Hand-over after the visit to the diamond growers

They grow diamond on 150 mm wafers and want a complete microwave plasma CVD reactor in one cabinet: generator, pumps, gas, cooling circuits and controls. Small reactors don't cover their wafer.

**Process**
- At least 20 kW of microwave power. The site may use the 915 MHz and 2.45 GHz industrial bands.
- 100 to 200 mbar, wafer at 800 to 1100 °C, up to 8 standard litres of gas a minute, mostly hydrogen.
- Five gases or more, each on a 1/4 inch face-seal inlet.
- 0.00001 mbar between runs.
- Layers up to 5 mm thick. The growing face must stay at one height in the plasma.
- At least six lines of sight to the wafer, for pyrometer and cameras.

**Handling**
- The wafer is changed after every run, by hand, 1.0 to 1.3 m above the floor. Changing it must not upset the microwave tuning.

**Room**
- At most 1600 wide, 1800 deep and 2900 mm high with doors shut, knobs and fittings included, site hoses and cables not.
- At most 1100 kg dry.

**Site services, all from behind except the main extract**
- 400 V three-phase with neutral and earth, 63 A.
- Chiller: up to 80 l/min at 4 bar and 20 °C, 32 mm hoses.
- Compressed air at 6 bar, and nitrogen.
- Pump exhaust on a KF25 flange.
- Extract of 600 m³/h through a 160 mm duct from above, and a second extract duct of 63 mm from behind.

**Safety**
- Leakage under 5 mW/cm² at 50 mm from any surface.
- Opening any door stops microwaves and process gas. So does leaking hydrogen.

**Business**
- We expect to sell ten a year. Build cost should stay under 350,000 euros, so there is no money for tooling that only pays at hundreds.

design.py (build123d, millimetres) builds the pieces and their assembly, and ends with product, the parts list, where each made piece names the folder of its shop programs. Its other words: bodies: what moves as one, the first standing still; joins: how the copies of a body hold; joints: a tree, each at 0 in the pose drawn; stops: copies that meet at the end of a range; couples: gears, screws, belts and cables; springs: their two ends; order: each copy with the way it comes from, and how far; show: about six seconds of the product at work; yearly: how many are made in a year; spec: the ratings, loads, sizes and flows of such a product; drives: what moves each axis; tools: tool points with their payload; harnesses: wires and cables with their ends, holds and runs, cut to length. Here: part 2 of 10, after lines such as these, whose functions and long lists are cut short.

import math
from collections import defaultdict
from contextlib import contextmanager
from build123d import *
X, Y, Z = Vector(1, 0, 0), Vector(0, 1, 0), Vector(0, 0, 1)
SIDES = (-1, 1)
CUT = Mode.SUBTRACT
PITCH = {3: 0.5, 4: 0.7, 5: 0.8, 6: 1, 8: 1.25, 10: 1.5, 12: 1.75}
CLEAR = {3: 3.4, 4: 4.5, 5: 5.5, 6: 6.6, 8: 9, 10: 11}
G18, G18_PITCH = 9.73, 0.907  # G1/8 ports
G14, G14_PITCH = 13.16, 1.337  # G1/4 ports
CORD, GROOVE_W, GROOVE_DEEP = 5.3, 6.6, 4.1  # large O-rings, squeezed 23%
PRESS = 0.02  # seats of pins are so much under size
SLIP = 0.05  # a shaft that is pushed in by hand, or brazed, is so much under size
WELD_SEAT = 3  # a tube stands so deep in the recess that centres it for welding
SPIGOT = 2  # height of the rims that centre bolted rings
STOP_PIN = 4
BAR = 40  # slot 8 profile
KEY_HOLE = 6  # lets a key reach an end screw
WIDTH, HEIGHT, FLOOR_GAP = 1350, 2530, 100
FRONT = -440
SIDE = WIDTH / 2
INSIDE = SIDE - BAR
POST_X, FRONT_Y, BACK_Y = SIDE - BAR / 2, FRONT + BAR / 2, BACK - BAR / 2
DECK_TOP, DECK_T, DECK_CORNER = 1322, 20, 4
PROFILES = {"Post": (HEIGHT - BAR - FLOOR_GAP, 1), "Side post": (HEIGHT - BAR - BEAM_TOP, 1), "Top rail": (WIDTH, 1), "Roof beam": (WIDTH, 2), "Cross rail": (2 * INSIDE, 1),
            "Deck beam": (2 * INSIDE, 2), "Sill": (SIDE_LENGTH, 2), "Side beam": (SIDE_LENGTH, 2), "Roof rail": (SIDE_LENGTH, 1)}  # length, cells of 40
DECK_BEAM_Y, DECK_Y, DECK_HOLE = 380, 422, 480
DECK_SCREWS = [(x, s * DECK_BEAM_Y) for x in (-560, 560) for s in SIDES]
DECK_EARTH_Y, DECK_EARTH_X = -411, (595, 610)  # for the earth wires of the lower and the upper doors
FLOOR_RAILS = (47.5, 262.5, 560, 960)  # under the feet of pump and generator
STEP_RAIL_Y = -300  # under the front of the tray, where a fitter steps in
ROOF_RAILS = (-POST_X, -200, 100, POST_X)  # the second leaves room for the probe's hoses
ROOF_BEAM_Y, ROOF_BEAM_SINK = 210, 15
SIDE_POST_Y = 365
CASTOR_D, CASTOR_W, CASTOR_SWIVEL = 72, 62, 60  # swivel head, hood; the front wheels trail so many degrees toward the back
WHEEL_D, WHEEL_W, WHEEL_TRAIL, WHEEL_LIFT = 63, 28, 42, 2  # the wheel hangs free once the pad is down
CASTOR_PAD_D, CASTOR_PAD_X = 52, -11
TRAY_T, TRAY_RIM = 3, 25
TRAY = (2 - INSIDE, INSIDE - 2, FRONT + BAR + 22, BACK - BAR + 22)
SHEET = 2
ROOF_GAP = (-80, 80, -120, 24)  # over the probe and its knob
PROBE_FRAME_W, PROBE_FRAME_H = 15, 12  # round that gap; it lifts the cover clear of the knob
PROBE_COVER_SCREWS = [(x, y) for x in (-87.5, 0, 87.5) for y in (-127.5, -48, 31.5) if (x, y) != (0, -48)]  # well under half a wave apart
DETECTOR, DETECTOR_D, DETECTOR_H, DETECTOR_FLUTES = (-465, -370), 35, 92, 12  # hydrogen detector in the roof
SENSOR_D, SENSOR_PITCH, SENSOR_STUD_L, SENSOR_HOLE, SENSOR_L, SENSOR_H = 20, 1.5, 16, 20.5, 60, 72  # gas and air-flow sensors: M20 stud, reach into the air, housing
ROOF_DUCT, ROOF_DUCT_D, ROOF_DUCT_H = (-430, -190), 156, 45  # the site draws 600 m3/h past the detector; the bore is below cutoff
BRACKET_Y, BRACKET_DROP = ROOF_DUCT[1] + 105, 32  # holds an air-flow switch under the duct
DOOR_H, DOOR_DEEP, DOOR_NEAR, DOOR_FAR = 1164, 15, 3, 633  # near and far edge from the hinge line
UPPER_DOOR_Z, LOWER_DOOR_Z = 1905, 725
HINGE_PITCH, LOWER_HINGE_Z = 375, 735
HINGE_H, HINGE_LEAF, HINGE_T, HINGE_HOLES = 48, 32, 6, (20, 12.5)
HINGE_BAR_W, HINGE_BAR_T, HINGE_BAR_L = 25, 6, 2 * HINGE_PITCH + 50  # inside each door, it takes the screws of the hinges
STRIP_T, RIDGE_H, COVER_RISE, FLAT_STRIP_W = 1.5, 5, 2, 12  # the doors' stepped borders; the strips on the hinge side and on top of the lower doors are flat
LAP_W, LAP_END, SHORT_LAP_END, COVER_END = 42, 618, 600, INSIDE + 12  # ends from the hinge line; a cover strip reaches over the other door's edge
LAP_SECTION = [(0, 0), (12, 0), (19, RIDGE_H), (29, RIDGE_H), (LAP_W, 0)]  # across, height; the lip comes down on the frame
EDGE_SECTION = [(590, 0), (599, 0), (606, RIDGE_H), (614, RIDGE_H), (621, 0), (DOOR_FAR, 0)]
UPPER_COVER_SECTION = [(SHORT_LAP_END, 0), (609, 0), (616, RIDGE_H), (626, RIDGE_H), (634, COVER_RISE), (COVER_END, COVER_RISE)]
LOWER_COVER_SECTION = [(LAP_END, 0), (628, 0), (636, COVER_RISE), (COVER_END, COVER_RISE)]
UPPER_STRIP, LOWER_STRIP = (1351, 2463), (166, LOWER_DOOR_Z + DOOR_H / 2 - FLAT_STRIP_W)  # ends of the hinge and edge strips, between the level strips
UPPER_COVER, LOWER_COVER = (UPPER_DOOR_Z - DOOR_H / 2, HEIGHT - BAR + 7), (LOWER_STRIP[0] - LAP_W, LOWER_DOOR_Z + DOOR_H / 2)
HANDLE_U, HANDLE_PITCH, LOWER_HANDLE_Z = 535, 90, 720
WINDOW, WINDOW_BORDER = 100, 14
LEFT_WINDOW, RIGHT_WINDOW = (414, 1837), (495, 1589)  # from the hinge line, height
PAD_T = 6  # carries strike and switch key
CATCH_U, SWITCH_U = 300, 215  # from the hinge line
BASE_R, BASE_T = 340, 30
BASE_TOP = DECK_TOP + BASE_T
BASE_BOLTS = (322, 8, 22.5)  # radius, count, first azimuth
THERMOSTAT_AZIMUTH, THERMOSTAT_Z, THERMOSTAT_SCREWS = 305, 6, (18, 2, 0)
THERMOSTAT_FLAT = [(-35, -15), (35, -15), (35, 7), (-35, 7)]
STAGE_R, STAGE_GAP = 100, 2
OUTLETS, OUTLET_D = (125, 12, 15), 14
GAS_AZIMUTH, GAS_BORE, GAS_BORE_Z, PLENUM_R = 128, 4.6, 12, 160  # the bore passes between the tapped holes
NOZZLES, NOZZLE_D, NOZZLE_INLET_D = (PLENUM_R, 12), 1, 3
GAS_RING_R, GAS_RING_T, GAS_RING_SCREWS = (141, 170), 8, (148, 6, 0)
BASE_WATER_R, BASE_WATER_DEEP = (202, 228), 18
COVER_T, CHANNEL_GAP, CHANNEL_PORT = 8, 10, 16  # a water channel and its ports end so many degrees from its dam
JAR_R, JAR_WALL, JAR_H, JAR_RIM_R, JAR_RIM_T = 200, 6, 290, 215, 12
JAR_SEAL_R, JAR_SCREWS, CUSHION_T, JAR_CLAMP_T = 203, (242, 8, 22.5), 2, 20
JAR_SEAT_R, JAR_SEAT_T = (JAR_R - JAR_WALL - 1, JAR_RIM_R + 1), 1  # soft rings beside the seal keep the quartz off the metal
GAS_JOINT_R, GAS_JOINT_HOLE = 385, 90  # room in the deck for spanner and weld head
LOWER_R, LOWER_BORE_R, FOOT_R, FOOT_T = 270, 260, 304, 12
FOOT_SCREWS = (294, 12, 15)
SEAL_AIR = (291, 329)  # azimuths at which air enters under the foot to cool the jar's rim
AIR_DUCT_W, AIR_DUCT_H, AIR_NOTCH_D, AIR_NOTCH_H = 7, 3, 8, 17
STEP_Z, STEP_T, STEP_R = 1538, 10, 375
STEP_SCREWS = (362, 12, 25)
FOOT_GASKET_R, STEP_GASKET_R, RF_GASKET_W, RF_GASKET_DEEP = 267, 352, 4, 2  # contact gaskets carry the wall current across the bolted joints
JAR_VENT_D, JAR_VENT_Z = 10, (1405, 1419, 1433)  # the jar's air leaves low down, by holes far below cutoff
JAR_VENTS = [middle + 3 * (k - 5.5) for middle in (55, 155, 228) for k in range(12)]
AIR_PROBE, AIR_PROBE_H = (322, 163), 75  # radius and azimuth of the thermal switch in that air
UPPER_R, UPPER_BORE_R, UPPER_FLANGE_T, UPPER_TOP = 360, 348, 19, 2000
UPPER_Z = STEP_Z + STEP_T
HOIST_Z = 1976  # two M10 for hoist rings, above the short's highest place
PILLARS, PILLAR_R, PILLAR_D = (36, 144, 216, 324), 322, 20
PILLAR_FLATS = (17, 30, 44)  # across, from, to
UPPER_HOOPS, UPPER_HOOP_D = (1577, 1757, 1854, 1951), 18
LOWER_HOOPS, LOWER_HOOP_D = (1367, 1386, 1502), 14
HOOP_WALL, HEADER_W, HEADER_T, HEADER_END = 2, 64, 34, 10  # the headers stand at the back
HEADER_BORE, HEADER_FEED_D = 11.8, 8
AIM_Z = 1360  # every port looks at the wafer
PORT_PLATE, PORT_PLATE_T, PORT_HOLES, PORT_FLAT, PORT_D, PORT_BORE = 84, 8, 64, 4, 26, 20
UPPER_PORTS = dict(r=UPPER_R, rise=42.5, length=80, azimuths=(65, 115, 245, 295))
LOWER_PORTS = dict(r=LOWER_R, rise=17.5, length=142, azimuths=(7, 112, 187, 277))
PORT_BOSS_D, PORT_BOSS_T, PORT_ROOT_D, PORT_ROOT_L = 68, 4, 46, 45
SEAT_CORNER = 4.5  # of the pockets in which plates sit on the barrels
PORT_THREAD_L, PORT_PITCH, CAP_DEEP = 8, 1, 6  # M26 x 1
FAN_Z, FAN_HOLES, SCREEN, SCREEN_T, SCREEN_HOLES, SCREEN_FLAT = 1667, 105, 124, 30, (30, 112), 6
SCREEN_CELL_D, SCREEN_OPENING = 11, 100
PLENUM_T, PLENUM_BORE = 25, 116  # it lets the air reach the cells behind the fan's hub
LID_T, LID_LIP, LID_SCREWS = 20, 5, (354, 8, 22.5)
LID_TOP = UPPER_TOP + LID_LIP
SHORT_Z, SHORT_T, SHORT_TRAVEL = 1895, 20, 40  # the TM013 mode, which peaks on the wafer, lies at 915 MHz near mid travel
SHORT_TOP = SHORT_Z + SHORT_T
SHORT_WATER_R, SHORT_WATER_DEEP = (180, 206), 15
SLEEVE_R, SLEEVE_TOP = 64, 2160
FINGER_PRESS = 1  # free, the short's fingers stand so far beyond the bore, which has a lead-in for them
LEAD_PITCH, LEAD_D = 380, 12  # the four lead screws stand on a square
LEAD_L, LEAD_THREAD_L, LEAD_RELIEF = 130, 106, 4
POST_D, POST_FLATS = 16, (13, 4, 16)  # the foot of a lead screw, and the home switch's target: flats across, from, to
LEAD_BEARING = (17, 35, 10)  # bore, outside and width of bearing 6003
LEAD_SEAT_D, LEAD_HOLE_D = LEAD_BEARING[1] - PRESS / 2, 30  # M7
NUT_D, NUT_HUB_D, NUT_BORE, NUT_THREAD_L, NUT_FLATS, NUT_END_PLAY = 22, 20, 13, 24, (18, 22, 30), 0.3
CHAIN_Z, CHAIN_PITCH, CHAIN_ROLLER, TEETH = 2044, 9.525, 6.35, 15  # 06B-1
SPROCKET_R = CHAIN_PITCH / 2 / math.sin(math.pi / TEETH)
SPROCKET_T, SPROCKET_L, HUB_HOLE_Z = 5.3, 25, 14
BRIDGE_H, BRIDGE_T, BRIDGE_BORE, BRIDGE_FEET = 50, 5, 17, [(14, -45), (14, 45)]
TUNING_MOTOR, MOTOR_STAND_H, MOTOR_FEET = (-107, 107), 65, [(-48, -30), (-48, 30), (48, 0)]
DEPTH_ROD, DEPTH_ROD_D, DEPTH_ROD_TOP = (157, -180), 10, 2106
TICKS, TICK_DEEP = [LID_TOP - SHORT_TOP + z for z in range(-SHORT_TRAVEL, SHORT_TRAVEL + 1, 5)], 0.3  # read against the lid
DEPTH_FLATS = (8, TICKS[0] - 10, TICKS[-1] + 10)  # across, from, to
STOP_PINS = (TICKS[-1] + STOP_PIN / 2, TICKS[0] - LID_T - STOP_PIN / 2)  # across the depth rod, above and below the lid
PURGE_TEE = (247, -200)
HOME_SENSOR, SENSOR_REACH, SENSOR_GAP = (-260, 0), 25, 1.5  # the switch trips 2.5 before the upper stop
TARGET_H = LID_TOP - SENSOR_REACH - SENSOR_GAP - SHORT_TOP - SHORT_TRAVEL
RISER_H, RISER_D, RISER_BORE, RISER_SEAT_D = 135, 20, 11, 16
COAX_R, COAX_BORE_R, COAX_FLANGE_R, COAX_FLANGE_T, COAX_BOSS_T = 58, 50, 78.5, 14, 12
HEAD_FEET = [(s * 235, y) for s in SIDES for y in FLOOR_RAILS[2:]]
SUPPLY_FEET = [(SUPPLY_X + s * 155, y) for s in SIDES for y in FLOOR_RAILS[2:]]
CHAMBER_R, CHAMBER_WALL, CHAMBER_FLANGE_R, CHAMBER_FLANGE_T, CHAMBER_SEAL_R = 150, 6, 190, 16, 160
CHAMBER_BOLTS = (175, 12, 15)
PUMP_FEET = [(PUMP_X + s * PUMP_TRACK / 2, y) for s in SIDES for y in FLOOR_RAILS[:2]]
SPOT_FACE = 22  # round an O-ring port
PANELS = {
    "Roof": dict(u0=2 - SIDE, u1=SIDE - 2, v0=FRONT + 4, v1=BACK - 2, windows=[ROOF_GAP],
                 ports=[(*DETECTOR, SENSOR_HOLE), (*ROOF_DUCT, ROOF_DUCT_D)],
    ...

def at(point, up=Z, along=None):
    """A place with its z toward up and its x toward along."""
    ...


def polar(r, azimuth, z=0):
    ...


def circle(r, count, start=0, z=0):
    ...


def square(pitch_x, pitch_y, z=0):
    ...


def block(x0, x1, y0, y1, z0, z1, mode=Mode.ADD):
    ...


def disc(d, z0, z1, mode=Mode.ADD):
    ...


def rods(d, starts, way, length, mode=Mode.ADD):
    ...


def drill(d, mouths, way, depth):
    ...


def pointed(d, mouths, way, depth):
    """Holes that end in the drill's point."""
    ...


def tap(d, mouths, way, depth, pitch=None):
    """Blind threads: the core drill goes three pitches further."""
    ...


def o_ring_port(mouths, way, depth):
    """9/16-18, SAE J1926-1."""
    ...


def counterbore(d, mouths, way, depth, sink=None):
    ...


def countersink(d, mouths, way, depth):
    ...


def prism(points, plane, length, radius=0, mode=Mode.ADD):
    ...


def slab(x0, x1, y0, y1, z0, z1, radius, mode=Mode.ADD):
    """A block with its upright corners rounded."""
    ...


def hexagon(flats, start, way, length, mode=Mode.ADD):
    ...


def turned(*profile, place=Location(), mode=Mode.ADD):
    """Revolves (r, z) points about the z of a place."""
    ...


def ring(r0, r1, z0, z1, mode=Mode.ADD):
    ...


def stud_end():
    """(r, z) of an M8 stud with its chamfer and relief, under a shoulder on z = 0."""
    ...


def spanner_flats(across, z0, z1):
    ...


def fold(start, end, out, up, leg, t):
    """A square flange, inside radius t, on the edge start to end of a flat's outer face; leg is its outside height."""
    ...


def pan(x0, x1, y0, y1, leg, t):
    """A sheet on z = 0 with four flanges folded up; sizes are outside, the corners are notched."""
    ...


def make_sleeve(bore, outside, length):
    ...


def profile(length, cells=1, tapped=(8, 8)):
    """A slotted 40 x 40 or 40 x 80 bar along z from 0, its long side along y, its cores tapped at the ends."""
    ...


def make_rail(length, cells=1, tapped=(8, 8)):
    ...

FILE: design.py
def make_deck_beam():
    return make_rail(*PROFILES["Deck beam"])


def make_side_post():
    return make_rail(*PROFILES["Side post"])


def make_roof_beam():
    return make_rail(*PROFILES["Roof beam"], ())


def make_top_rail():
    with BuildPart() as rail:
        profile(*PROFILES["Top rail"], tapped=())
        drill(KEY_HOLE, [(0, -BAR / 2, SIDE + s * POST_X) for s in SIDES], Y, BAR)
        drill(KEY_HOLE, [(-BAR / 2, 0, SIDE + x) for x in ROOF_RAILS], X, BAR)
    return rail.part


def make_sill():
    with BuildPart() as sill:
        profile(*PROFILES["Sill"])
        drill(KEY_HOLE, [(-BAR / 2, -BAR / 2, y - FRONT - BAR) for y in (STEP_RAIL_Y, *FLOOR_RAILS)], X, BAR)
    return sill.part


def make_side_beam():
    with BuildPart() as beam:
        profile(*PROFILES["Side beam"])
        drill(KEY_HOLE, [(-BAR / 2, i * BAR / 2, j * DECK_BEAM_Y - FRONT - BAR) for i in SIDES for j in SIDES], X, BAR)
        drill(KEY_HOLE, [(0, -BAR, SIDE_POST_Y - FRONT - BAR)], Y, 2 * BAR)
    return beam.part


def make_roof_rail():
    with BuildPart() as rail:
        profile(*PROFILES["Roof rail"])
        counterbore(6, [(0, BAR / 2, ROOF_BEAM_Y - FRONT - BAR)], -Y, BAR, ROOF_BEAM_SINK)
        drill(KEY_HOLE, [(0, -BAR / 2, SIDE_POST_Y - FRONT - BAR)], Y, BAR)
    return rail.part


def make_castor():
    """Levelling castor with its pad screwed down; the top bears on z = 0, and the wheel trails toward +x."""
    r, axle, spindle = CASTOR_D / 2, Vector(WHEEL_TRAIL, 0, WHEEL_D / 2 + WHEEL_LIFT - FLOOR_GAP), Pos(CASTOR_PAD_X, 0, 0)
    nose, pad = CASTOR_PAD_X - CASTOR_W / 2, CASTOR_PAD_D / 2
    with BuildPart() as castor:
        with BuildSketch(Plane.XY.offset(-14)):  # hood
            with BuildLine():
                CenterArc((CASTOR_PAD_X, 0), CASTOR_W / 2, 90, 180)
                Polyline((CASTOR_PAD_X, CASTOR_W / 2), (60, WHEEL_W / 2 + 7), (60, -WHEEL_W / 2 - 7), (CASTOR_PAD_X, -CASTOR_W / 2))
            make_face()
        extrude(amount=-64)
        prism([(nose - 1, -24), (nose + 16, -4), (20, -4), (56, -46), (56, -78), (nose - 1, -78)], Plane.XZ.offset(-r), CASTOR_D, 8, Mode.INTERSECT)
        drill(WHEEL_D + 4, [axle - Y * (WHEEL_W / 2 + 1)], Y, WHEEL_W + 2)
        block(nose, CASTOR_PAD_X + 6, -r, r, -58, -40, CUT)  # window for the thumb wheel
        turned((0, 14), (6, 14), (6, 0), (r - 1, 0), (r, -1), (r, -6), (r - 4, -6), (r - 4, -8), (r - 1, -8), (r - 1, -14), (r - 6, -19), (0, -19))  # stem and swivel head
        turned((0, -40), (8, -40), (8, -42), (pad, -42), (pad, -56), (8, -56), (8, -84), (pad - 4, -84), (pad, -88), (pad, -FLOOR_GAP), (0, -FLOOR_GAP), place=spindle)  # thumb wheel and pad
        drill(6, [spindle.position + polar(pad, a, -56) for a in range(100, 261, 20)], Z, 14)
        tread = [(WHEEL_D / 2 - 3, WHEEL_W / 2), (WHEEL_D / 2, WHEEL_W / 2 - 3)]
        half = [(0, WHEEL_W / 2 + 13), (6, WHEEL_W / 2 + 13), (6, WHEEL_W / 2), *tread]
        turned(*half, *[(u, -v) for u, v in half[::-1]], place=at(axle, Y))  # wheel and axle
    return castor.part


def make_deck():
    with BuildPart() as deck:
        slab(2 - INSIDE, INSIDE - 2, -DECK_Y, DECK_Y, 0, DECK_T, DECK_CORNER)
        disc(DECK_HOLE, 0, DECK_T, CUT)
        drill(GAS_JOINT_HOLE, [polar(GAS_JOINT_R, GAS_AZIMUTH)], Z, DECK_T)
        counterbore(6, [(x, y, DECK_T) for x, y in DECK_SCREWS], -Z, DECK_T, 10)
        drill(CLEAR[8], circle(*BASE_BOLTS), Z, DECK_T)
        drill(10, square(1000, 600), Z, DECK_T)  # M10 for lifting eyes
        drill(6, [(s * x, DECK_EARTH_Y) for s in SIDES for x in DECK_EARTH_X], Z, DECK_T)  # M6
    return deck.part


def make_drip_tray():
    with BuildPart() as tray:
        pan(*TRAY, TRAY_RIM, TRAY_T)
        drill(CLEAR[6], PUMP_FEET + HEAD_FEET + SUPPLY_FEET, Z, TRAY_T)
    return tray.part


def make_tray_corner():
    # Welded into the notch, it makes the corner watertight
    with BuildPart() as corner:
        block(-TRAY_T, TRAY_T, -TRAY_T, TRAY_T, 0, TRAY_RIM)
    return corner.part


def make_leak_sensor():
    with BuildPart() as sensor:
        turned((0, 0), (18, 0), (18, 10), (16, 12), (0, 12))
        rods(8, [(0, 0, 6)], X, 26)
    return sensor.part


# ---- Panels ----

def make_panel(u0, u1, v0, v1, holes, windows=(), vents=(), ports=()):
    """A flat screen sheet; each vent is a field of slots far below cutoff."""
    with BuildPart() as panel:
        with BuildSketch():
            with Locations(((u0 + u1) / 2, (v0 + v1) / 2)):
                RectangleRounded(u1 - u0, v1 - v0, 2)
            with Locations(*[hole[:2] for hole in holes]):
                Circle(3.5, mode=CUT)
            for a, b, c, d in windows:
                with Locations(((a + b) / 2, (c + d) / 2)):
                    RectangleRounded(b - a, d - c, 3, mode=CUT)
            for middle in vents:
                with Locations(middle):
                    with GridLocations(50, 16, 5, 8):
                        SlotOverall(40, 7, mode=CUT)
            for u, v, d in ports:
                with Locations((u, v)):
                    Circle(d / 2, mode=CUT)
        extrude(amount=SHEET)
    return panel.part


def make_roof():
    return make_panel(**PANELS["Roof"])


def over_roof_gap(thickness, hole):
    x0, x1, y0, y1 = ROOF_GAP
    slab(x0 - PROBE_FRAME_W, x1 + PROBE_FRAME_W, y0 - PROBE_FRAME_W, y1 + PROBE_FRAME_W, 0, thickness, 3)
    drill(hole, PROBE_COVER_SCREWS, Z, thickness)


def make_probe_frame():
    with BuildPart() as frame:
        over_roof_gap(PROBE_FRAME_H, 5)  # M5
        slab(*ROOF_GAP, 0, PROBE_FRAME_H, 3, CUT)
    return frame.part


def make_probe_cover():
    with BuildPart() as cover:
        over_roof_gap(SHEET, CLEAR[5])
    return cover.part


def make_upper_left_panel():
    return make_panel(**PANELS["Upper left panel"])


def make_upper_right_panel():
    return make_panel(**PANELS["Upper right panel"])


def make_lower_side_panel():
    return make_panel(**PANELS["Lower side panel"])


def make_upper_back_panel():
    return make_panel(**PANELS["Upper back panel"])


def make_lower_back_panel():
    return make_panel(**PANELS["Lower back panel"])


def sensing_head(d):
    """(r, z) of a sensor's head, neck and stud, under a shoulder on z = 0."""
    return [(0, -SENSOR_L), (d / 2, -SENSOR_L), (d / 2, 24 - SENSOR_L), (7, 24 - SENSOR_L), (7, -SENSOR_STUD_L), (SENSOR_D / 2, -SENSOR_STUD_L), (SENSOR_D / 2, 0)]


def make_gas_detector():
    """The transmitter stands on the roof; its sintered head hangs in the cabinet, and the lead leaves the neck sideways."""
    r = DETECTOR_D / 2
    with BuildPart() as head:
        turned(*sensing_head(18), (r, 0), (r, DETECTOR_H - 1), (r - 1, DETECTOR_H), (0, DETECTOR_H))
        drill(24, circle(r + 11.5, DETECTOR_FLUTES, 15, 12), Z, DETECTOR_H)  # shallow flutes
    return head.part


def make_duct_sensor(head):
    """Its housing ends in an M12 socket."""
    with BuildPart() as sensor:
        turned(*sensing_head(head), (17, 0), (17, SENSOR_H - 15), (14, SENSOR_H - 12), (6, SENSOR_H - 12), (6, SENSOR_H), (0, SENSOR_H))
    return sensor.part


def make_roof_collar():
    """It takes a duct of 160."""
    return make_sleeve(ROOF_DUCT_D, ROOF_DUCT_D + 2 * SHEET, ROOF_DUCT_H)


def make_sensor_bracket():
    """Its foot bears on z = 0, and the outside of its leg is y = 0."""
    with BuildPart() as bracket:
        block(-38, 38, 2 * SHEET, 34, 0, SHEET)
        fold((-38, 2 * SHEET), (38, 2 * SHEET), -Y, Z, BRACKET_DROP + 20, SHEET)
        drill(SENSOR_HOLE, [(0, 0, BRACKET_DROP)], Y, SHEET)
    return bracket.part


def make_panel_nut(bore, flats, height):
    with BuildPart() as nut:
        hexagon(flats, (0, 0, 0), Z, height)
        disc(bore, 0, height, CUT)
    return nut.part


# ---- Doors: x runs from the hinge line to the free edge, y along the hinge line, z from the face into the cabinet ----

def hinge_holes(middle):
    return [(HINGE_HOLES[0], middle + k * HINGE_PITCH + s * HINGE_HOLES[1]) for k in (-1, 0, 1) for s in SIDES]


def door_pan(height, hinges, handle):
    pan(DOOR_NEAR, DOOR_FAR, -height / 2, height / 2, DOOR_DEEP, SHEET)
    drill(CLEAR[6], hinge_holes(hinges), Z, SHEET)
    if handle is not None:
        drill(CLEAR[6], [(HANDLE_U, handle + s * HANDLE_PITCH / 2) for s in SIDES], Z, SHEET)


def make_door(hinges=0, handle=None, window=None):
    with BuildPart() as door:
        door_pan(DOOR_H, hinges, handle)
        if window:
            u, v = window
            slab(u - WINDOW / 2, u + WINDOW / 2, v - WINDOW / 2, v + WINDOW / 2, 0, SHEET, 1, CUT)
    return door.part


def make_upper_left_door():
    return make_door(0, 0, (LEFT_WINDOW[0], UPPER_DOOR_Z - LEFT_WINDOW[1]))


def make_upper_right_door():
    return make_door(0, 0, (RIGHT_WINDOW[0], RIGHT_WINDOW[1] - UPPER_DOOR_Z))


def make_lower_left_door():
    return make_door(LOWER_DOOR_Z - LOWER_HINGE_Z, LOWER_DOOR_Z - LOWER_HANDLE_Z)


def make_lower_right_door():
    return make_door(LOWER_HINGE_Z - LOWER_DOOR_Z)


def make_stepped_strip(section, ends):
    """Folded along y, with an inside radius of one thickness; its foot lies on z = 0, and y = 0 is its middle."""
    with BuildPart() as strip:
        with BuildSketch(Plane.XZ):
            with BuildLine():
                FilletPolyline(*[(u, height + STRIP_T / 2) for u, height in section], radius=1.5 * STRIP_T)
            trace(line_width=STRIP_T)
        extrude(amount=(ends[1] - ends[0]) / 2, both=True)
        corners = strip.edges().filter_by(lambda edge: abs(edge.length - STRIP_T) < 0.001).sort_by(Axis.X)
        fillet(corners[:2] + corners[-2:], 2)
    return strip.part


def make_lap_strip():
    return make_stepped_strip(LAP_SECTION, (DOOR_NEAR, LAP_END))


def make_short_lap_strip():
    return make_stepped_strip(LAP_SECTION, (DOOR_NEAR, SHORT_LAP_END))


def make_upper_edge_strip():
    return make_stepped_strip(EDGE_SECTION, UPPER_STRIP)


def make_lower_edge_strip():
    return make_stepped_strip(EDGE_SECTION, LOWER_STRIP)


def make_upper_cover_strip():
    return make_stepped_strip(UPPER_COVER_SECTION, UPPER_COVER)


def make_lower_cover_strip():
    return make_stepped_strip(LOWER_COVER_SECTION, LOWER_COVER)


def make_top_strip():
    with BuildPart() as strip:
        slab(DOOR_NEAR, LAP_END, -FLAT_STRIP_W / 2, FLAT_STRIP_W / 2, 0, SHEET, 1)
    return strip.part


def make_hinge_strip(ends, hinge_z):
    """Its tabs lie under the hinges; y = 0 is the middle hinge."""
    with BuildPart() as strip:
        block(DOOR_NEAR, DOOR_NEAR + FLAT_STRIP_W, ends[0] - hinge_z, ends[1] - hinge_z, 0, SHEET)
        for k in (-1, 0, 1):
            block(DOOR_NEAR, HINGE_LEAF, k * HINGE_PITCH - HINGE_H / 2, k * HINGE_PITCH + HINGE_H / 2, 0, SHEET)
        drill(CLEAR[6], hinge_holes(0), Z, SHEET)
    return strip.part


def make_upper_hinge_strip():
    return make_hinge_strip(UPPER_STRIP, UPPER_DOOR_Z)


def make_lower_hinge_strip():
    return make_hinge_strip(LOWER_STRIP, LOWER_HINGE_Z)


def make_hinge_packer():
    with BuildPart() as packer:
        slab(-HINGE_LEAF - 2, -DOOR_NEAR, -50, 50, 0, SHEET, 1)
        drill(CLEAR[6], [(-HINGE_HOLES[0], s * HINGE_HOLES[1]) for s in SIDES], Z, SHEET)
    return packer.part


def make_hinge_leaf(side):
    """The pin is the y axis; the leaves seat on z = HINGE_T. The fixed leaf (side -1) has three knuckles and the pin."""
    step = HINGE_H / 5
    with BuildPart() as leaf:
        slab(*sorted((0, side * HINGE_LEAF)), -HINGE_H / 2, HINGE_H / 2, 0, HINGE_T, 3)
        rods(2 * HINGE_T - 0.4, [(0, -HINGE_H / 2, 0)], Y, HINGE_H)
        for k in (1, 3) if side < 0 else (0, 2, 4):
            block(-HINGE_T - 0.3, HINGE_T + 0.3, k * step - HINGE_H / 2 - 0.02, (k + 1) * step - HINGE_H / 2 + 0.02, -HINGE_T, HINGE_T, CUT)
        rods(5 if side < 0 else 5.1, [(0, -HINGE_H / 2, 0)], Y, HINGE_H, Mode.ADD if side < 0 else CUT)
        countersink(6, [(side * HINGE_HOLES[0], s * HINGE_HOLES[1]) for s in SIDES], Z, HINGE_T)
    return leaf.part


def make_handle():
    with BuildPart() as handle:
        prism([(-54, 0), (-54, 24), (-40, 38), (40, 38), (54, 24), (54, 0), (36, 0), (34, 29), (-34, 29), (-36, 0)], Plane.YZ.offset(-10), 20)
        fillet(handle.edges().filter_by(Axis.X).filter_by_position(Axis.Z, 1, 40), 4)
        drill(6, [(0, s * HANDLE_PITCH / 2) for s in SIDES], Z, 12)
    return handle.part


def make_window_frame():
    with BuildPart() as frame:
        with BuildSketch():
            RectangleRounded(WINDOW + 2 * WINDOW_BORDER, WINDOW + 2 * WINDOW_BORDER, 4)
            RectangleRounded(WINDOW, WINDOW, 1, mode=CUT)
        extrude(amount=SHEET)
    return frame.part


def make_window_pane():
    with BuildPart() as pane:
        block(-62, 62, -62, 62, 0, 3)
    return pane.part


# Catch and switch: x as on the door, z = 0 on the rail's face, the door's opening toward +z

def make_hinge_bar():
    with BuildPart() as bar:
        block(HINGE_HOLES[0] - HINGE_BAR_W / 2, HINGE_HOLES[0] + HINGE_BAR_W / 2, -HINGE_BAR_L / 2, HINGE_BAR_L / 2, 0, HINGE_BAR_T)
        drill(6, hinge_holes(0), Z, HINGE_BAR_T)  # M6
    return bar.part


def make_door_pad():
    with BuildPart() as pad:
        slab(SWITCH_U - 30, CATCH_U + 25, -10, 10, 0, PAD_T, 2)
        drill(4, [(u + s * 14, 0) for u in (CATCH_U, SWITCH_U) for s in SIDES], Z, PAD_T)
    return pad.part


def make_strike():
    with BuildPart() as strike:
        slab(-21, 21, -9, 9, 0, 4, 2)
        countersink(4, [(s * 14, 0, 4) for s in SIDES], -Z, 4)
    return strike.part


def make_switch_key():
    with BuildPart() as key:
        slab(-22, 22, -9, 9, 0, 4, 3)
        block(-8, 8, -9, 9, 4, 5)
        countersink(4, [(s * 14, 0, 4) for s in SIDES], -Z, 4)
    return key.part


def make_rail_unit(length, reach):
    """Catch or switch for a slotted rail: it seats on z = 0, and two ribs key it in the slot."""
    with BuildPart() as body:
        slab(-length / 2, length / 2, -reach, reach, 0, 28, 2)
        for s in SIDES:
            block(s * 12, s * 18, -4, 4, -2, 0)
            block(-length, length, s * 4.5, s * 10, 2.5, 7, CUT)  # room for the door's flange
        counterbore(6, [(0, 0, 28)], -Z, 28, 18)
    return body.part


# ---- Base and bell jar ----

def channel(radii, dam, z0, z1, play=0, mode=Mode.ADD):
    """A round-ended band that runs all round but for a dam at that azimuth."""
    r = sum(radii) / 2
    with BuildSketch(Plane.XY.offset(z0), mode=Mode.PRIVATE) as band:
        with BuildLine(mode=Mode.PRIVATE) as middle:
            CenterArc((0, 0), r, dam + CHANNEL_GAP, 360 - 2 * CHANNEL_GAP)
        SlotArc(middle.line.edge(), radii[1] - radii[0] + play)
    extrude(band.sketch, amount=z1 - z0, dir=Z, mode=mode)


def channel_ports(radii, dam, z=0):
    return [polar(sum(radii) / 2, dam + s * CHANNEL_PORT, z) for s in SIDES]


THERMOSTAT = at(polar(BASE_R - 1, THERMOSTAT_AZIMUTH, THERMOSTAT_Z), polar(1, THERMOSTAT_AZIMUTH))


def make_thermostat():
    with BuildPart() as switch:
        slab(-25, 25, -5.5, 5.5, 0, 12, 4)
        counterbore(4, circle(*THERMOSTAT_SCREWS, 12), -Z, 12, 8)
    return switch.part


def make_air_thermostat():
    """A bimetal capsule on an insulating stem, with an M8 stud."""
    with BuildPart() as switch:
        turned((0, -10), (4, -10), (4, AIR_PROBE_H - 16), (8, AIR_PROBE_H - 16), (8, AIR_PROBE_H), (0, AIR_PROBE_H))
        hexagon(14, (0, 0, 0), Z, 16)
    return switch.part


def gasket_groove(r, face):
    ring(r - RF_GASKET_W / 2, r + RF_GASKET_W / 2, face - RF_GASKET_DEEP, face, CUT)


def make_base():
    bore, seat, seal = STAGE_R + STAGE_GAP, LOWER_BORE_R - 0.1, BASE_T - GROOVE_DEEP
    with BuildPart() as base:
        turned((bore + 1, 0), (BASE_R, 0), (BASE_R, BASE_T - 1), (BASE_R - 1, BASE_T), (bore + 1, BASE_T), (bore, BASE_T - 1), (bore, 2))
        ring(STAGE_R, STAGE_R + 5, 4, 9, CUT)  # contact spring
        ring(CHAMBER_R - 5, CHAMBER_R + 3.1, 0, SPIGOT + 0.5, CUT)  # chamber's spigot
        turned((seat - 1, BASE_T), (seat, BASE_T - 2), (seat, BASE_T - FOOT_T), (FOOT_R + 0.5, BASE_T - FOOT_T), (FOOT_R + 0.5, BASE_T), mode=CUT)  # barrel's foot
        ring(JAR_SEAL_R - GROOVE_W / 2, JAR_SEAL_R + GROOVE_W / 2, seal, BASE_T, CUT)
        ring(*JAR_SEAT_R, BASE_T - JAR_SEAT_T, BASE_T, CUT)
        gasket_groove(FOOT_GASKET_R, BASE_T - FOOT_T)
        ring(GAS_RING_R[0] - 0.2, GAS_RING_R[1] + 0.2, BASE_T - GAS_RING_T, BASE_T, CUT)
        ring(PLENUM_R - 4, PLENUM_R + 4, GAS_BORE_Z - 3, BASE_T, CUT)
        channel(BASE_WATER_R, GAS_AZIMUTH, 0, BASE_WATER_DEEP, mode=CUT)
        channel(BASE_WATER_R, GAS_AZIMUTH, 0, COVER_T, 6, CUT)
        inlet, inward = [polar(BASE_R, GAS_AZIMUTH, GAS_BORE_Z)], -polar(1, GAS_AZIMUTH)
        drill(GAS_BORE, inlet, inward, BASE_R - PLENUM_R)
        o_ring_port([inlet[0] + inward], inward, 12)
        drill(SPOT_FACE, inlet, inward, 1)
        flat = Plane(THERMOSTAT)
        prism(THERMOSTAT_FLAT, flat, 2, mode=CUT)
        tap(4, [flat.from_local_coords(p) for p in circle(*THERMOSTAT_SCREWS)], -flat.z_dir, 10)
        drill(OUTLET_D, circle(*OUTLETS), Z, BASE_T)
        tap(8, circle(*BASE_BOLTS) + circle(*CHAMBER_BOLTS), Z, 16)
        tap(6, circle(*FOOT_SCREWS, BASE_T - FOOT_T) + circle(*JAR_SCREWS, BASE_T), -Z, 12)
        tap(4, circle(*GAS_RING_SCREWS, BASE_T - GAS_RING_T), -Z, 10)
        drill(4 - PITCH[4], circle(*GAS_RING_SCREWS), Z, BASE_T)  # vents the threads
        tap(8, [*(polar(PILLAR_R, a, BASE_T) for a in PILLARS), polar(*AIR_PROBE, BASE_T)], -Z, 15)
    return base.part


def make_water_cover(radii, dam, port):
    with BuildPart() as cover:
        channel(radii, dam, 0, COVER_T, 5.8)
        drill(port, channel_ports(radii, dam), Z, COVER_T)
    return cover.part


def make_base_water_cover():
    return make_water_cover(BASE_WATER_R, GAS_AZIMUTH, G14)


def make_short_water_cover():
    return make_water_cover(SHORT_WATER_R, 180, 16)


def make_gas_ring():
    with BuildPart() as injector:
        ring(*GAS_RING_R, 0, GAS_RING_T)
        chamfer(injector.edges().filter_by(GeomType.CIRCLE), 0.5)
        pointed(NOZZLE_INLET_D, circle(*NOZZLES), Z, 5)
        drill(NOZZLE_D, circle(*NOZZLES), Z, GAS_RING_T)
        countersink(4, circle(*GAS_RING_SCREWS, GAS_RING_T), -Z, GAS_RING_T)
    return injector.part


def make_bell_jar():
    waist, inner = JAR_H - JAR_R, JAR_R - JAR_WALL
    with BuildPart() as jar:
        with BuildSketch(Plane.XZ):
            with BuildLine():
                CenterArc((0, waist), JAR_R, 0, 90)
                CenterArc((0, waist), inner, 0, 90)
                Line((0, JAR_H), (0, JAR_H - JAR_WALL))
                Polyline((inner, waist), (inner, 0), (JAR_RIM_R, 0), (JAR_RIM_R, JAR_RIM_T))
                FilletPolyline((JAR_RIM_R, JAR_RIM_T), (JAR_R, JAR_RIM_T), (JAR_R, waist), radius=JAR_WALL)
            make_face()
        revolve(axis=Axis.Z)
    return jar.part


def make_inner_jar_seat():
    return make_sleeve(2 * JAR_SEAT_R[0] + 0.6, 2 * JAR_SEAL_R - GROOVE_W, JAR_SEAT_T)


def make_outer_jar_seat():
    return make_sleeve(2 * JAR_SEAL_R + GROOVE_W, 2 * JAR_SEAT_R[1] - 0.6, JAR_SEAT_T)


def make_jar_cushion():
    with BuildPart() as cushion:
        ring(JAR_R + JAR_WALL, JAR_RIM_R + 1.5, 0, CUSHION_T)
    return cushion.part


def make_jar_clamp():
    seat, bore, rim = JAR_RIM_T + CUSHION_T - 0.3, JAR_R + JAR_WALL, JAR_SCREWS[0] + 10  # it squeezes the cushion by 15%
    with BuildPart() as clamp:
        turned((bore, seat), (JAR_RIM_R + 2, seat), (JAR_RIM_R + 2, 0), (rim, 0), (rim, JAR_CLAMP_T - 2), (rim - 2, JAR_CLAMP_T), (bore + 2, JAR_CLAMP_T), (bore, JAR_CLAMP_T - 2))
        counterbore(6, circle(*JAR_SCREWS, JAR_CLAMP_T), -Z, JAR_CLAMP_T, 10)
    return clamp.part


# ---- Cavity; the barrels are built about the aiming point on the wafer ----

def port_places(ports):
    """Each port plate's seat: z outward, y up, centred where the line of sight leaves the plate."""
    r = ports["r"] - PORT_FLAT
    z = (r + PORT_PLATE_T) * math.tan(math.radians(ports["rise"]))
    return [at(polar(r, a, z), polar(1, a)) for a in ports["azimuths"]]


def screen_places():
    return [at((s * (UPPER_R - SCREEN_FLAT), 0, FAN_Z - AIM_Z), X * s) for s in SIDES]


def seat_outline(size):
    half = size / 2 + 1
    return [(-half, -half), (half, -half), (half, half), (-half, half)]


def cut_seat(seat, size):
    prism(seat_outline(size), seat, 10, SEAT_CORNER, CUT)


def cut_ports(ports):
    for place, a in zip(port_places(ports), ports["azimuths"]):
        seat = Plane(place)
        cut_seat(seat, PORT_PLATE)
        sight = polar(1, a, math.tan(math.radians(ports["rise"])))
        drill(PORT_BORE, [sight * (ports["r"] - 30)], sight, 60)
        drill(5, [seat.from_local_coords(p) for p in square(PORT_HOLES, PORT_HOLES)], -seat.z_dir, 14)


def make_lower_barrel():
    foot, top = BASE_TOP - AIM_Z, STEP_Z + WELD_SEAT - AIM_Z
    with BuildPart() as barrel:
        turned((LOWER_BORE_R, foot - FOOT_T + 0.5), (LOWER_BORE_R + 0.5, foot - FOOT_T), (FOOT_R - 1, foot - FOOT_T), (FOOT_R, foot - FOOT_T + 1), (FOOT_R, foot), (LOWER_R, foot),
               (LOWER_R, top - 0.5), (LOWER_R - 0.5, top), (LOWER_BORE_R, top))
        counterbore(6, circle(*FOOT_SCREWS, foot), -Z, FOOT_T)
        drill(G18, [polar(FOOT_SCREWS[0], a, foot) for a in SEAL_AIR], -Z, FOOT_T)
        for a in SEAL_AIR:
            with BuildSketch(Plane(at((0, 0, foot - FOOT_T), Z, polar(1, a)))):
                SlotCenterPoint((LOWER_R, 0), (FOOT_SCREWS[0], 0), AIR_DUCT_W)
            extrude(amount=AIR_DUCT_H, mode=CUT)
            drill(AIR_NOTCH_D, [polar(LOWER_BORE_R, a, foot - FOOT_T)], Z, AIR_NOTCH_H)
        cut_ports(LOWER_PORTS)
        with Locations(*[at(polar(LOWER_R, a, z - AIM_Z), polar(1, a)) for a in JAR_VENTS for z in JAR_VENT_Z]):
            Cylinder(JAR_VENT_D / 2, 2 * (LOWER_R - LOWER_BORE_R + 1), mode=CUT)
    return barrel.part


def make_step_ring():
    rim = UPPER_BORE_R - 0.1
    with BuildPart() as step:
        turned((LOWER_BORE_R, WELD_SEAT), (LOWER_R + 0.1, WELD_SEAT), (LOWER_R + 0.1, 0), (STEP_R, 0), (STEP_R, STEP_T), (rim, STEP_T), (rim, STEP_T + SPIGOT - 0.5),
               (rim - 0.5, STEP_T + SPIGOT), (rim - 6, STEP_T + SPIGOT), (rim - 8, STEP_T), (LOWER_BORE_R + 2, STEP_T), (LOWER_BORE_R, STEP_T - 2))
        gasket_groove(STEP_GASKET_R, STEP_T)
        countersink(6, circle(*STEP_SCREWS), Z, STEP_T)
        countersink(6, [polar(PILLAR_R, a, STEP_T) for a in PILLARS], -Z, STEP_T)
    return step.part


def make_pillar():
    h, r = STEP_Z - BASE_TOP, PILLAR_D / 2
    with BuildPart() as pillar:
        turned(*stud_end(), (r - 0.5, 0), (r, 0.5), (r, h - 0.5), (r - 0.5, h), (0, h))
        tap(6, [(0, 0, h)], -Z, 14)
        spanner_flats(*PILLAR_FLATS)
    return pillar.part

def make_upper_barrel():
    foot, top = UPPER_Z - AIM_Z, UPPER_TOP - AIM_Z
    with BuildPart() as barrel:
        turned((UPPER_BORE_R, foot + 0.5), (UPPER_BORE_R + 0.5, foot), (STEP_R, foot), (STEP_R, foot + UPPER_FLANGE_T), (UPPER_R, foot + UPPER_FLANGE_T), (UPPER_R, top),
               (UPPER_BORE_R + FINGER_PRESS + 0.3, top), (UPPER_BORE_R, top - 5))
        tap(6, circle(*STEP_SCREWS, foot), Z, 12)
        tap(5, circle(*LID_SCREWS, top), -Z, 13)
        cut_ports(UPPER_PORTS)
        for seat in map(Plane, screen_places()):
            cut_seat(seat, SCREEN)
            drill(SCREEN_OPENING, [seat.origin], -seat.z_dir, 20)
            drill(5, [seat.from_local_coords(p) for p in square(*SCREEN_HOLES)], -seat.z_dir, 12)
            drill(10, [(0, 0, HOIST_Z - AIM_Z)], seat.z_dir, STEP_R)
    return barrel.part


def hoop_radius(r, d):
    return r + d / 2 + 0.1


def hoop_gap(r, d):
    return math.degrees(math.asin(HEADER_W / 2 / hoop_radius(r, d)))


def make_hoop(r, d):
    """Both ends butt on the header at +y."""
    middle, gap = hoop_radius(r, d), hoop_gap(r, d)
    with BuildPart() as hoop:
        with BuildSketch(Plane(origin=polar(middle, 90 + gap), z_dir=polar(1, 180 + gap))):
            Circle(d / 2)
            Circle(d / 2 - HOOP_WALL, mode=CUT)
        revolve(axis=Axis.Z, revolution_arc=360 - 2 * gap)
    return hoop.part


def make_lower_hoop():
    return make_hoop(LOWER_R, LOWER_HOOP_D)


def make_upper_hoop():
    return make_hoop(UPPER_R, UPPER_HOOP_D)


def header_ports(r, hoops):
    return [Vector(s * HEADER_W / 4, r + HEADER_T, (hoops[0] + hoops[-1]) / 2 + 20) for s in SIDES]


def make_header(r, d, hoops):
    # One bore feeds the hoops and one drains them; z = 0 at the lowest hoop
    top = hoops[-1] - hoops[0] + HEADER_END + 8
    gap = hoop_gap(r, d)
    half = [(y * math.tan(math.radians(gap)), y) for y in (r - 4, r + HEADER_T)]
    with BuildPart() as header:
        prism(half + [(-x, y) for x, y in half[::-1]], Plane.XY.offset(-HEADER_END), top + HEADER_END)
        disc(2 * r + 0.2, -HEADER_END, top, CUT)  # saddle
        bores = [(s * HEADER_W / 4, r + 12, top) for s in SIDES]
        drill(HEADER_BORE, bores, -Z, top + 4)
        drill(G14, bores, -Z, 10)
        for s in SIDES:
            drill(HEADER_FEED_D, [polar(hoop_radius(r, d), 90 - s * gap, z - hoops[0]) for z in hoops], polar(-s, -s * gap), HEADER_W / 4)
        ports = [p - Z * hoops[0] for p in header_ports(r, hoops)]
        drill(G14, ports, -Y, 10)
        drill(HEADER_BORE, ports, -Y, HEADER_T - 12)
    return header.part


def make_lower_header():
    return make_header(LOWER_R, LOWER_HOOP_D, LOWER_HOOPS)


def make_upper_header():
    return make_header(UPPER_R, UPPER_HOOP_D, UPPER_HOOPS)


def make_screw_plug():
    """DIN 910: a spanner takes it from the side."""
    with BuildPart() as plug:
        turned((0, -8), (G14 / 2, -8), (G14 / 2, 0), (9, 0), (9, 3), (0, 3))
        hexagon(13, (0, 0, 3), Z, 6)
    return plug.part


def make_port_plate(ports, boss):
    sight = Vector(0, math.sin(math.radians(ports["rise"])), math.cos(math.radians(ports["rise"])))
    with BuildPart() as plate:
        slab(-PORT_PLATE / 2, PORT_PLATE / 2, -PORT_PLATE / 2, PORT_PLATE / 2, 0, PORT_PLATE_T - boss, 4)
        disc(PORT_BOSS_D, 0, PORT_PLATE_T)
        drill(PORT_BORE, [Z * PORT_PLATE_T - sight * 30], sight, 50)
        drill(CLEAR[5], square(PORT_HOLES, PORT_HOLES), Z, PORT_PLATE_T)
    return plate.part


def make_lower_port_plate():
    return make_port_plate(LOWER_PORTS, 0)


def make_upper_port_plate():
    return make_port_plate(UPPER_PORTS, PORT_BOSS_T)


def make_port_tube(ports, root=0):
    """A tube far below cutoff, mitred to its plate at z = 0; its end is threaded M26 x 1."""
    length, r = ports["length"], PORT_D / 2
    foot = [(PORT_ROOT_D / 2, -20), (PORT_ROOT_D / 2, root), (r, root + 22)] if root else [(r, -20)]
    with BuildPart() as tube:
        turned((PORT_BORE / 2, -20), *foot, (r, length - 0.7), (r - 0.7, length), (PORT_BORE / 2, length))
        split(bisect_by=Plane(Rot(ports["rise"], 0, 0)), keep=Keep.TOP)
    return tube.part


def make_lower_port_tube():
    return make_port_tube(LOWER_PORTS, PORT_ROOT_L)


def make_upper_port_tube():
    return make_port_tube(UPPER_PORTS)


def make_port_cap():
    r = PORT_D / 2
    with BuildPart() as cap:
        turned((0, 0), (r + 0.2, 0), (r + 0.2, -2), (r, -2), (r, -CAP_DEEP), (15.5, -CAP_DEEP), (15.5, 1.5), (15, 2), (0, 2))
    return cap.part


def make_pyrometer():
    with BuildPart() as pyrometer:
        turned((0, 8), (PORT_BORE / 2, 8), (PORT_BORE / 2, 0), (PORT_D / 2, 0), (PORT_D / 2, -6), (17, -6), (17, 25), (22.5, 30), (22.5, 140), (6, 140), (6, 152), (0, 152))
    return pyrometer.part


def make_air_screen():
    cells = [(13 * (i + j / 2), 11.25 * j) for i in range(-4, 5) for j in range(-4, 5) if math.hypot(13 * (i + j / 2), 11.25 * j) < 44]
    with BuildPart() as screen:
        slab(-SCREEN / 2, SCREEN / 2, -SCREEN / 2, SCREEN / 2, 0, SCREEN_T, 4)
        drill(SCREEN_CELL_D, cells, Z, SCREEN_T)
        counterbore(5, square(*SCREEN_HOLES, SCREEN_T), -Z, SCREEN_T, 16)
        tap(4, square(FAN_HOLES, FAN_HOLES, SCREEN_T), -Z, 10)
    return screen.part


def make_fan_plenum():
    with BuildPart() as plenum:
        slab(-SCREEN / 2, SCREEN / 2, -SCREEN / 2, SCREEN / 2, 0, PLENUM_T, 4)
        disc(PLENUM_BORE, 0, PLENUM_T, CUT)
        drill(CLEAR[4], square(FAN_HOLES, FAN_HOLES), Z, PLENUM_T)
    return plenum.part


def make_fan():
    with BuildPart() as fan:
        slab(-60, 60, -60, 60, 0, 38, 6)
        ring(27, 57.8, 0, 38, CUT)
        with Locations(*[Rot(0, 0, 72 * k) * Pos(40, 0, 18) * Rot(50, 0, 0) for k in range(5)]):
            Box(32, 28, 1.5)
        block(-59, 59, -2, 2, 36, 38)
        block(-2, 2, -59, 59, 36, 38)
        for r in (34, 42, 50):
            ring(r - 1, r + 1, 36, 38)
        drill(4.3, square(FAN_HOLES, FAN_HOLES), Z, 38)
    return fan.part


# ---- Lid, sliding short and its chain drive ----

def lead_places(z):
    """Each with its x pointing outward."""
    return [at(p + Z * z, Z, p) for p in square(LEAD_PITCH, LEAD_PITCH)]


def motor_place(z):
    return at((*TUNING_MOTOR, z), Z, Y)


def make_lid():
    """Its top is z = 0."""
    feet = [(p * Pos(*f)).position for p in lead_places(0) for f in BRIDGE_FEET] + [(motor_place(0) * Pos(*f)).position for f in MOTOR_FEET]
    bore, spigot = SLEEVE_R + 4, UPPER_BORE_R - 0.2
    with BuildPart() as lid:
        turned((bore, -1), (bore + 0.5, 0), (UPPER_R + 1, 0), (UPPER_R + 1, -LID_LIP), (spigot, -LID_LIP), (spigot, 3 - LID_T), (spigot - 1, -LID_T), (bore, -LID_T))
        countersink(5, circle(*LID_SCREWS), -Z, LID_LIP)
        drill(LEAD_SEAT_D, square(LEAD_PITCH, LEAD_PITCH), -Z, LEAD_BEARING[2])
        drill(LEAD_HOLE_D, square(LEAD_PITCH, LEAD_PITCH), -Z, LID_T)
        tap(5, feet, -Z, 10)
        drill(DEPTH_ROD_D + 0.5, [DEPTH_ROD], -Z, LID_T)
        drill(RISER_D + 1, channel_ports(SHORT_WATER_R, 180), -Z, LID_T)
        drill(G14, [PURGE_TEE], -Z, LID_T)
        drill(12, [HOME_SENSOR], -Z, LID_T)  # M12 x 1
        drill(10, circle(310, 2, 90), -Z, LID_T)  # M10 for lifting eyes
    return lid.part


def make_lid_bush():
    """Its barb snaps under the lid."""
    bore, seat, under = SLEEVE_R + 0.5, SLEEVE_R + 4, -LID_T - 0.2
    with BuildPart() as bush:
        turned((bore, 3), (SLEEVE_R + 10, 3), (SLEEVE_R + 10, 0), (seat, 0), (seat, under), (seat + 0.5, under), (seat + 0.5, under - 1), (seat - 0.5, under - 4), (bore + 0.7, under - 4), (bore, under - 2))
    return bush.part


SHORT_STUDS = [*square(LEAD_PITCH, LEAD_PITCH), Vector(DEPTH_ROD), Vector(HOME_SENSOR)]


def make_short():
    with BuildPart() as short:
        ring(COAX_R + 2, UPPER_BORE_R - 2, 0, SHORT_T)
        chamfer(short.edges().filter_by(GeomType.CIRCLE).group_by(Axis.Z)[0], 1)
        ring(UPPER_BORE_R - 4, UPPER_BORE_R, 3, 13, CUT)  # finger strip
        disc(2 * SLEEVE_R + 0.1, SHORT_T - 5, SHORT_T, CUT)
        channel(SHORT_WATER_R, 180, SHORT_T - SHORT_WATER_DEEP, SHORT_T, mode=CUT)
        channel(SHORT_WATER_R, 180, SHORT_T - COVER_T, SHORT_T, 6, CUT)
        drill(8, SHORT_STUDS, Z, SHORT_T)  # M8
    return short.part


def make_short_sleeve():
    h, bore = SLEEVE_TOP - SHORT_TOP + 5, COAX_R + 0.5
    with BuildPart() as sleeve:
        turned((bore, 0), (SLEEVE_R - 0.5, 0), (SLEEVE_R, 0.5), (SLEEVE_R, h - 2), (SLEEVE_R - 0.7, h), (bore + 0.7, h), (bore, h - 2))
    return sleeve.part


def make_riser():
    seat = RISER_SEAT_D / 2 - SLIP
    with BuildPart() as riser:
        turned((RISER_BORE / 2, -COVER_T), (seat - 0.5, -COVER_T), (seat, 0.5 - COVER_T), (seat, 0), (RISER_D / 2, 0), (RISER_D / 2, RISER_H), (RISER_BORE / 2, RISER_H))
        tap(G14, [(0, 0, RISER_H)], -Z, 10, G14_PITCH)
    return riser.part


def make_depth_rod():
    """Its flats take a spanner, and one carries the scale."""
    h, r, face = DEPTH_ROD_TOP - SHORT_TOP, DEPTH_ROD_D / 2, DEPTH_FLATS[0] / 2
    with BuildPart() as rod:
        turned(*stud_end(), (r, 0), (r, h - 0.5), (r - 0.5, h), (0, h))
        spanner_flats(*DEPTH_FLATS)
        for z in TICKS:
            prism([(face, z - TICK_DEEP), (face, z + TICK_DEEP), (face - TICK_DEEP, z)], Plane.XZ.offset(-r), 2 * r, mode=CUT)
        drill(STOP_PIN - PRESS, [(0, -r, z) for z in STOP_PINS], Y, 2 * r)
    return rod.part


def make_lead_nut():
    """It turns, and the lead screw rises through it; z = 0 on the lid. From below: lead-in, bearing seat, collar, sprocket seat, journal in the bridge."""
    seat, collar, hub, journal = LEAD_BEARING[0] / 2, NUT_D / 2, (NUT_HUB_D - SLIP) / 2, BRIDGE_BORE / 2 - SLIP
    crest, step, shoulder, top = NUT_THREAD_L - LID_T, CHAIN_Z + SPROCKET_T / 2 - SPROCKET_L - LID_TOP, BRIDGE_H - NUT_END_PLAY, BRIDGE_H + BRIDGE_T + 1
    with BuildPart() as nut:
        turned((LEAD_D / 2, -LID_T), (seat - 0.3, -LID_T), (seat - 0.3, -LEAD_BEARING[2] - 2), (seat, -LEAD_BEARING[2]), (seat, 0), (collar, 0), (collar, step), (hub, step), (hub, shoulder),
               (journal, shoulder), (journal, top - 1), (journal - 0.5, top), (NUT_BORE / 2, top), (NUT_BORE / 2, crest), (LEAD_D / 2, crest))
        spanner_flats(*NUT_FLATS)  # for the sprocket's set screw
    return nut.part


def make_lead_screw():
    r, relief = LEAD_D / 2, LEAD_L - LEAD_THREAD_L
    with BuildPart() as screw:
        turned(*stud_end(), (POST_D / 2, 0), (POST_D / 2, relief - LEAD_RELIEF), (r - 1.3, relief - LEAD_RELIEF), (r - 1.3, relief), (r, relief), (r, LEAD_L - 1.3), (r - 1.3, LEAD_L), (0, LEAD_L))
        spanner_flats(*POST_FLATS)
    return screw.part


def make_switch_target():
    with BuildPart() as target:
        turned(*stud_end(), (POST_D / 2, 0), (POST_D / 2, TARGET_H - 0.5), (POST_D / 2 - 0.5, TARGET_H), (0, TARGET_H))
        spanner_flats(*POST_FLATS)
    return target.part


def make_sprocket(bore):
    """06B-1; the teeth are centred on z = 0, the hub points up, a gap along +x."""
    with BuildPart() as sprocket:
        with BuildSketch(Plane.XY.offset(-SPROCKET_T / 2)):
            Circle(SPROCKET_R + 1.9)
            with PolarLocations(SPROCKET_R, TEETH):
                Circle(CHAIN_ROLLER / 2 + 0.1, mode=CUT)
                Polygon((-1.2, -3), (3, -4.7), (3, 4.7), (-1.2, 3), align=None, mode=CUT)
        extrude(amount=SPROCKET_T)
        disc(34, 0, SPROCKET_L - SPROCKET_T / 2)
        disc(bore, -SPROCKET_T, SPROCKET_L, CUT)
        drill(5, [(0, 17, HUB_HOLE_Z)], -Y, 17)
    return sprocket.part


def chain_path():
    """Each wheel's centre, its sense, the azimuth at which the chain meets it, and the angle of its wrap."""
    h = LEAD_PITCH / 2
    wheels = [(Vector(-h, -h), 1), (Vector(h, -h), 1), (Vector(h, h), 1), (Vector(TUNING_MOTOR), -1), (Vector(-h, h), 1)]
    headings = []
    for (a, p), (b, q) in zip(wheels, wheels[1:] + wheels[:1]):
        headings.append(math.degrees(math.atan2((b - a).Y, (b - a).X) + math.asin((p - q) * SPROCKET_R / (b - a).length)))
    return [(c, s, come - 90 * s, (s * (go - come)) % 360) for (c, s), come, go in zip(wheels, headings[-1:] + headings, headings)]


def make_chain():
    path, pins = chain_path(), []
    seated = [[c + polar(SPROCKET_R, a) for a in sorted(range(0, 360, 360 // TEETH), key=lambda a: (s * (a - start)) % 360) if (s * (a - start)) % 360 <= wrap] for c, s, start, wrap in path]
    for k, (c, s, start, wrap) in enumerate(path):
        d, _, onto, _ = path[(k + 1) % len(path)]
        off, on, first = c + polar(SPROCKET_R, start + s * wrap), d + polar(SPROCKET_R, onto), seated[(k + 1) % len(path)][0]
        before, run = (off - seated[k][-1]).length, (on - off).length
        whole = before + run + (first - on).length
        count = round(whole / CHAIN_PITCH)
        pins += seated[k] + [off + (on - off) * ((whole * i / count - before) / run) for i in range(1, count)]
    with BuildPart() as chain:
        with BuildSketch(Plane.XY.offset(-5.4), Plane.XY.offset(2.9)):
            for side, mode in ((1, Mode.ADD), (-1, CUT)):
                with BuildLine():
                    arcs = [[c + polar(SPROCKET_R + 4.1 * side * s, start + s * wrap * f) for f in (0, 0.5, 1)] for c, s, start, wrap in path]
                    for arc, following in zip(arcs, arcs[1:] + arcs[:1]):
                        ThreePointArc(*arc)
                        Line(arc[2], following[0])
                make_face(mode=mode)
        extrude(amount=2.5, dir=Z)
        rods(CHAIN_ROLLER, [p - Z * 6.5 for p in pins], Z, 13)
    return chain.part


def make_bridge():
    with BuildPart() as bridge:
        prism([(-14, -14), (5, -56), (25, -56), (25, 56), (5, 56), (-14, 14)], Plane.XY, BRIDGE_T, 4)
        disc(BRIDGE_BORE, 0, BRIDGE_T, CUT)
        countersink(5, [(*f, BRIDGE_T) for f in BRIDGE_FEET], -Z, BRIDGE_T)
    return bridge.part


def make_standoff(length):
    with BuildPart() as standoff:
        hexagon(8, (0, 0, 0), Z, length)
        disc(5, -8, 0)
        drill(5, [(0, 0, length)], -Z, 10)
    return standoff.part


STEPPER_HOLES = square(47.14, 47.14)  # NEMA 23
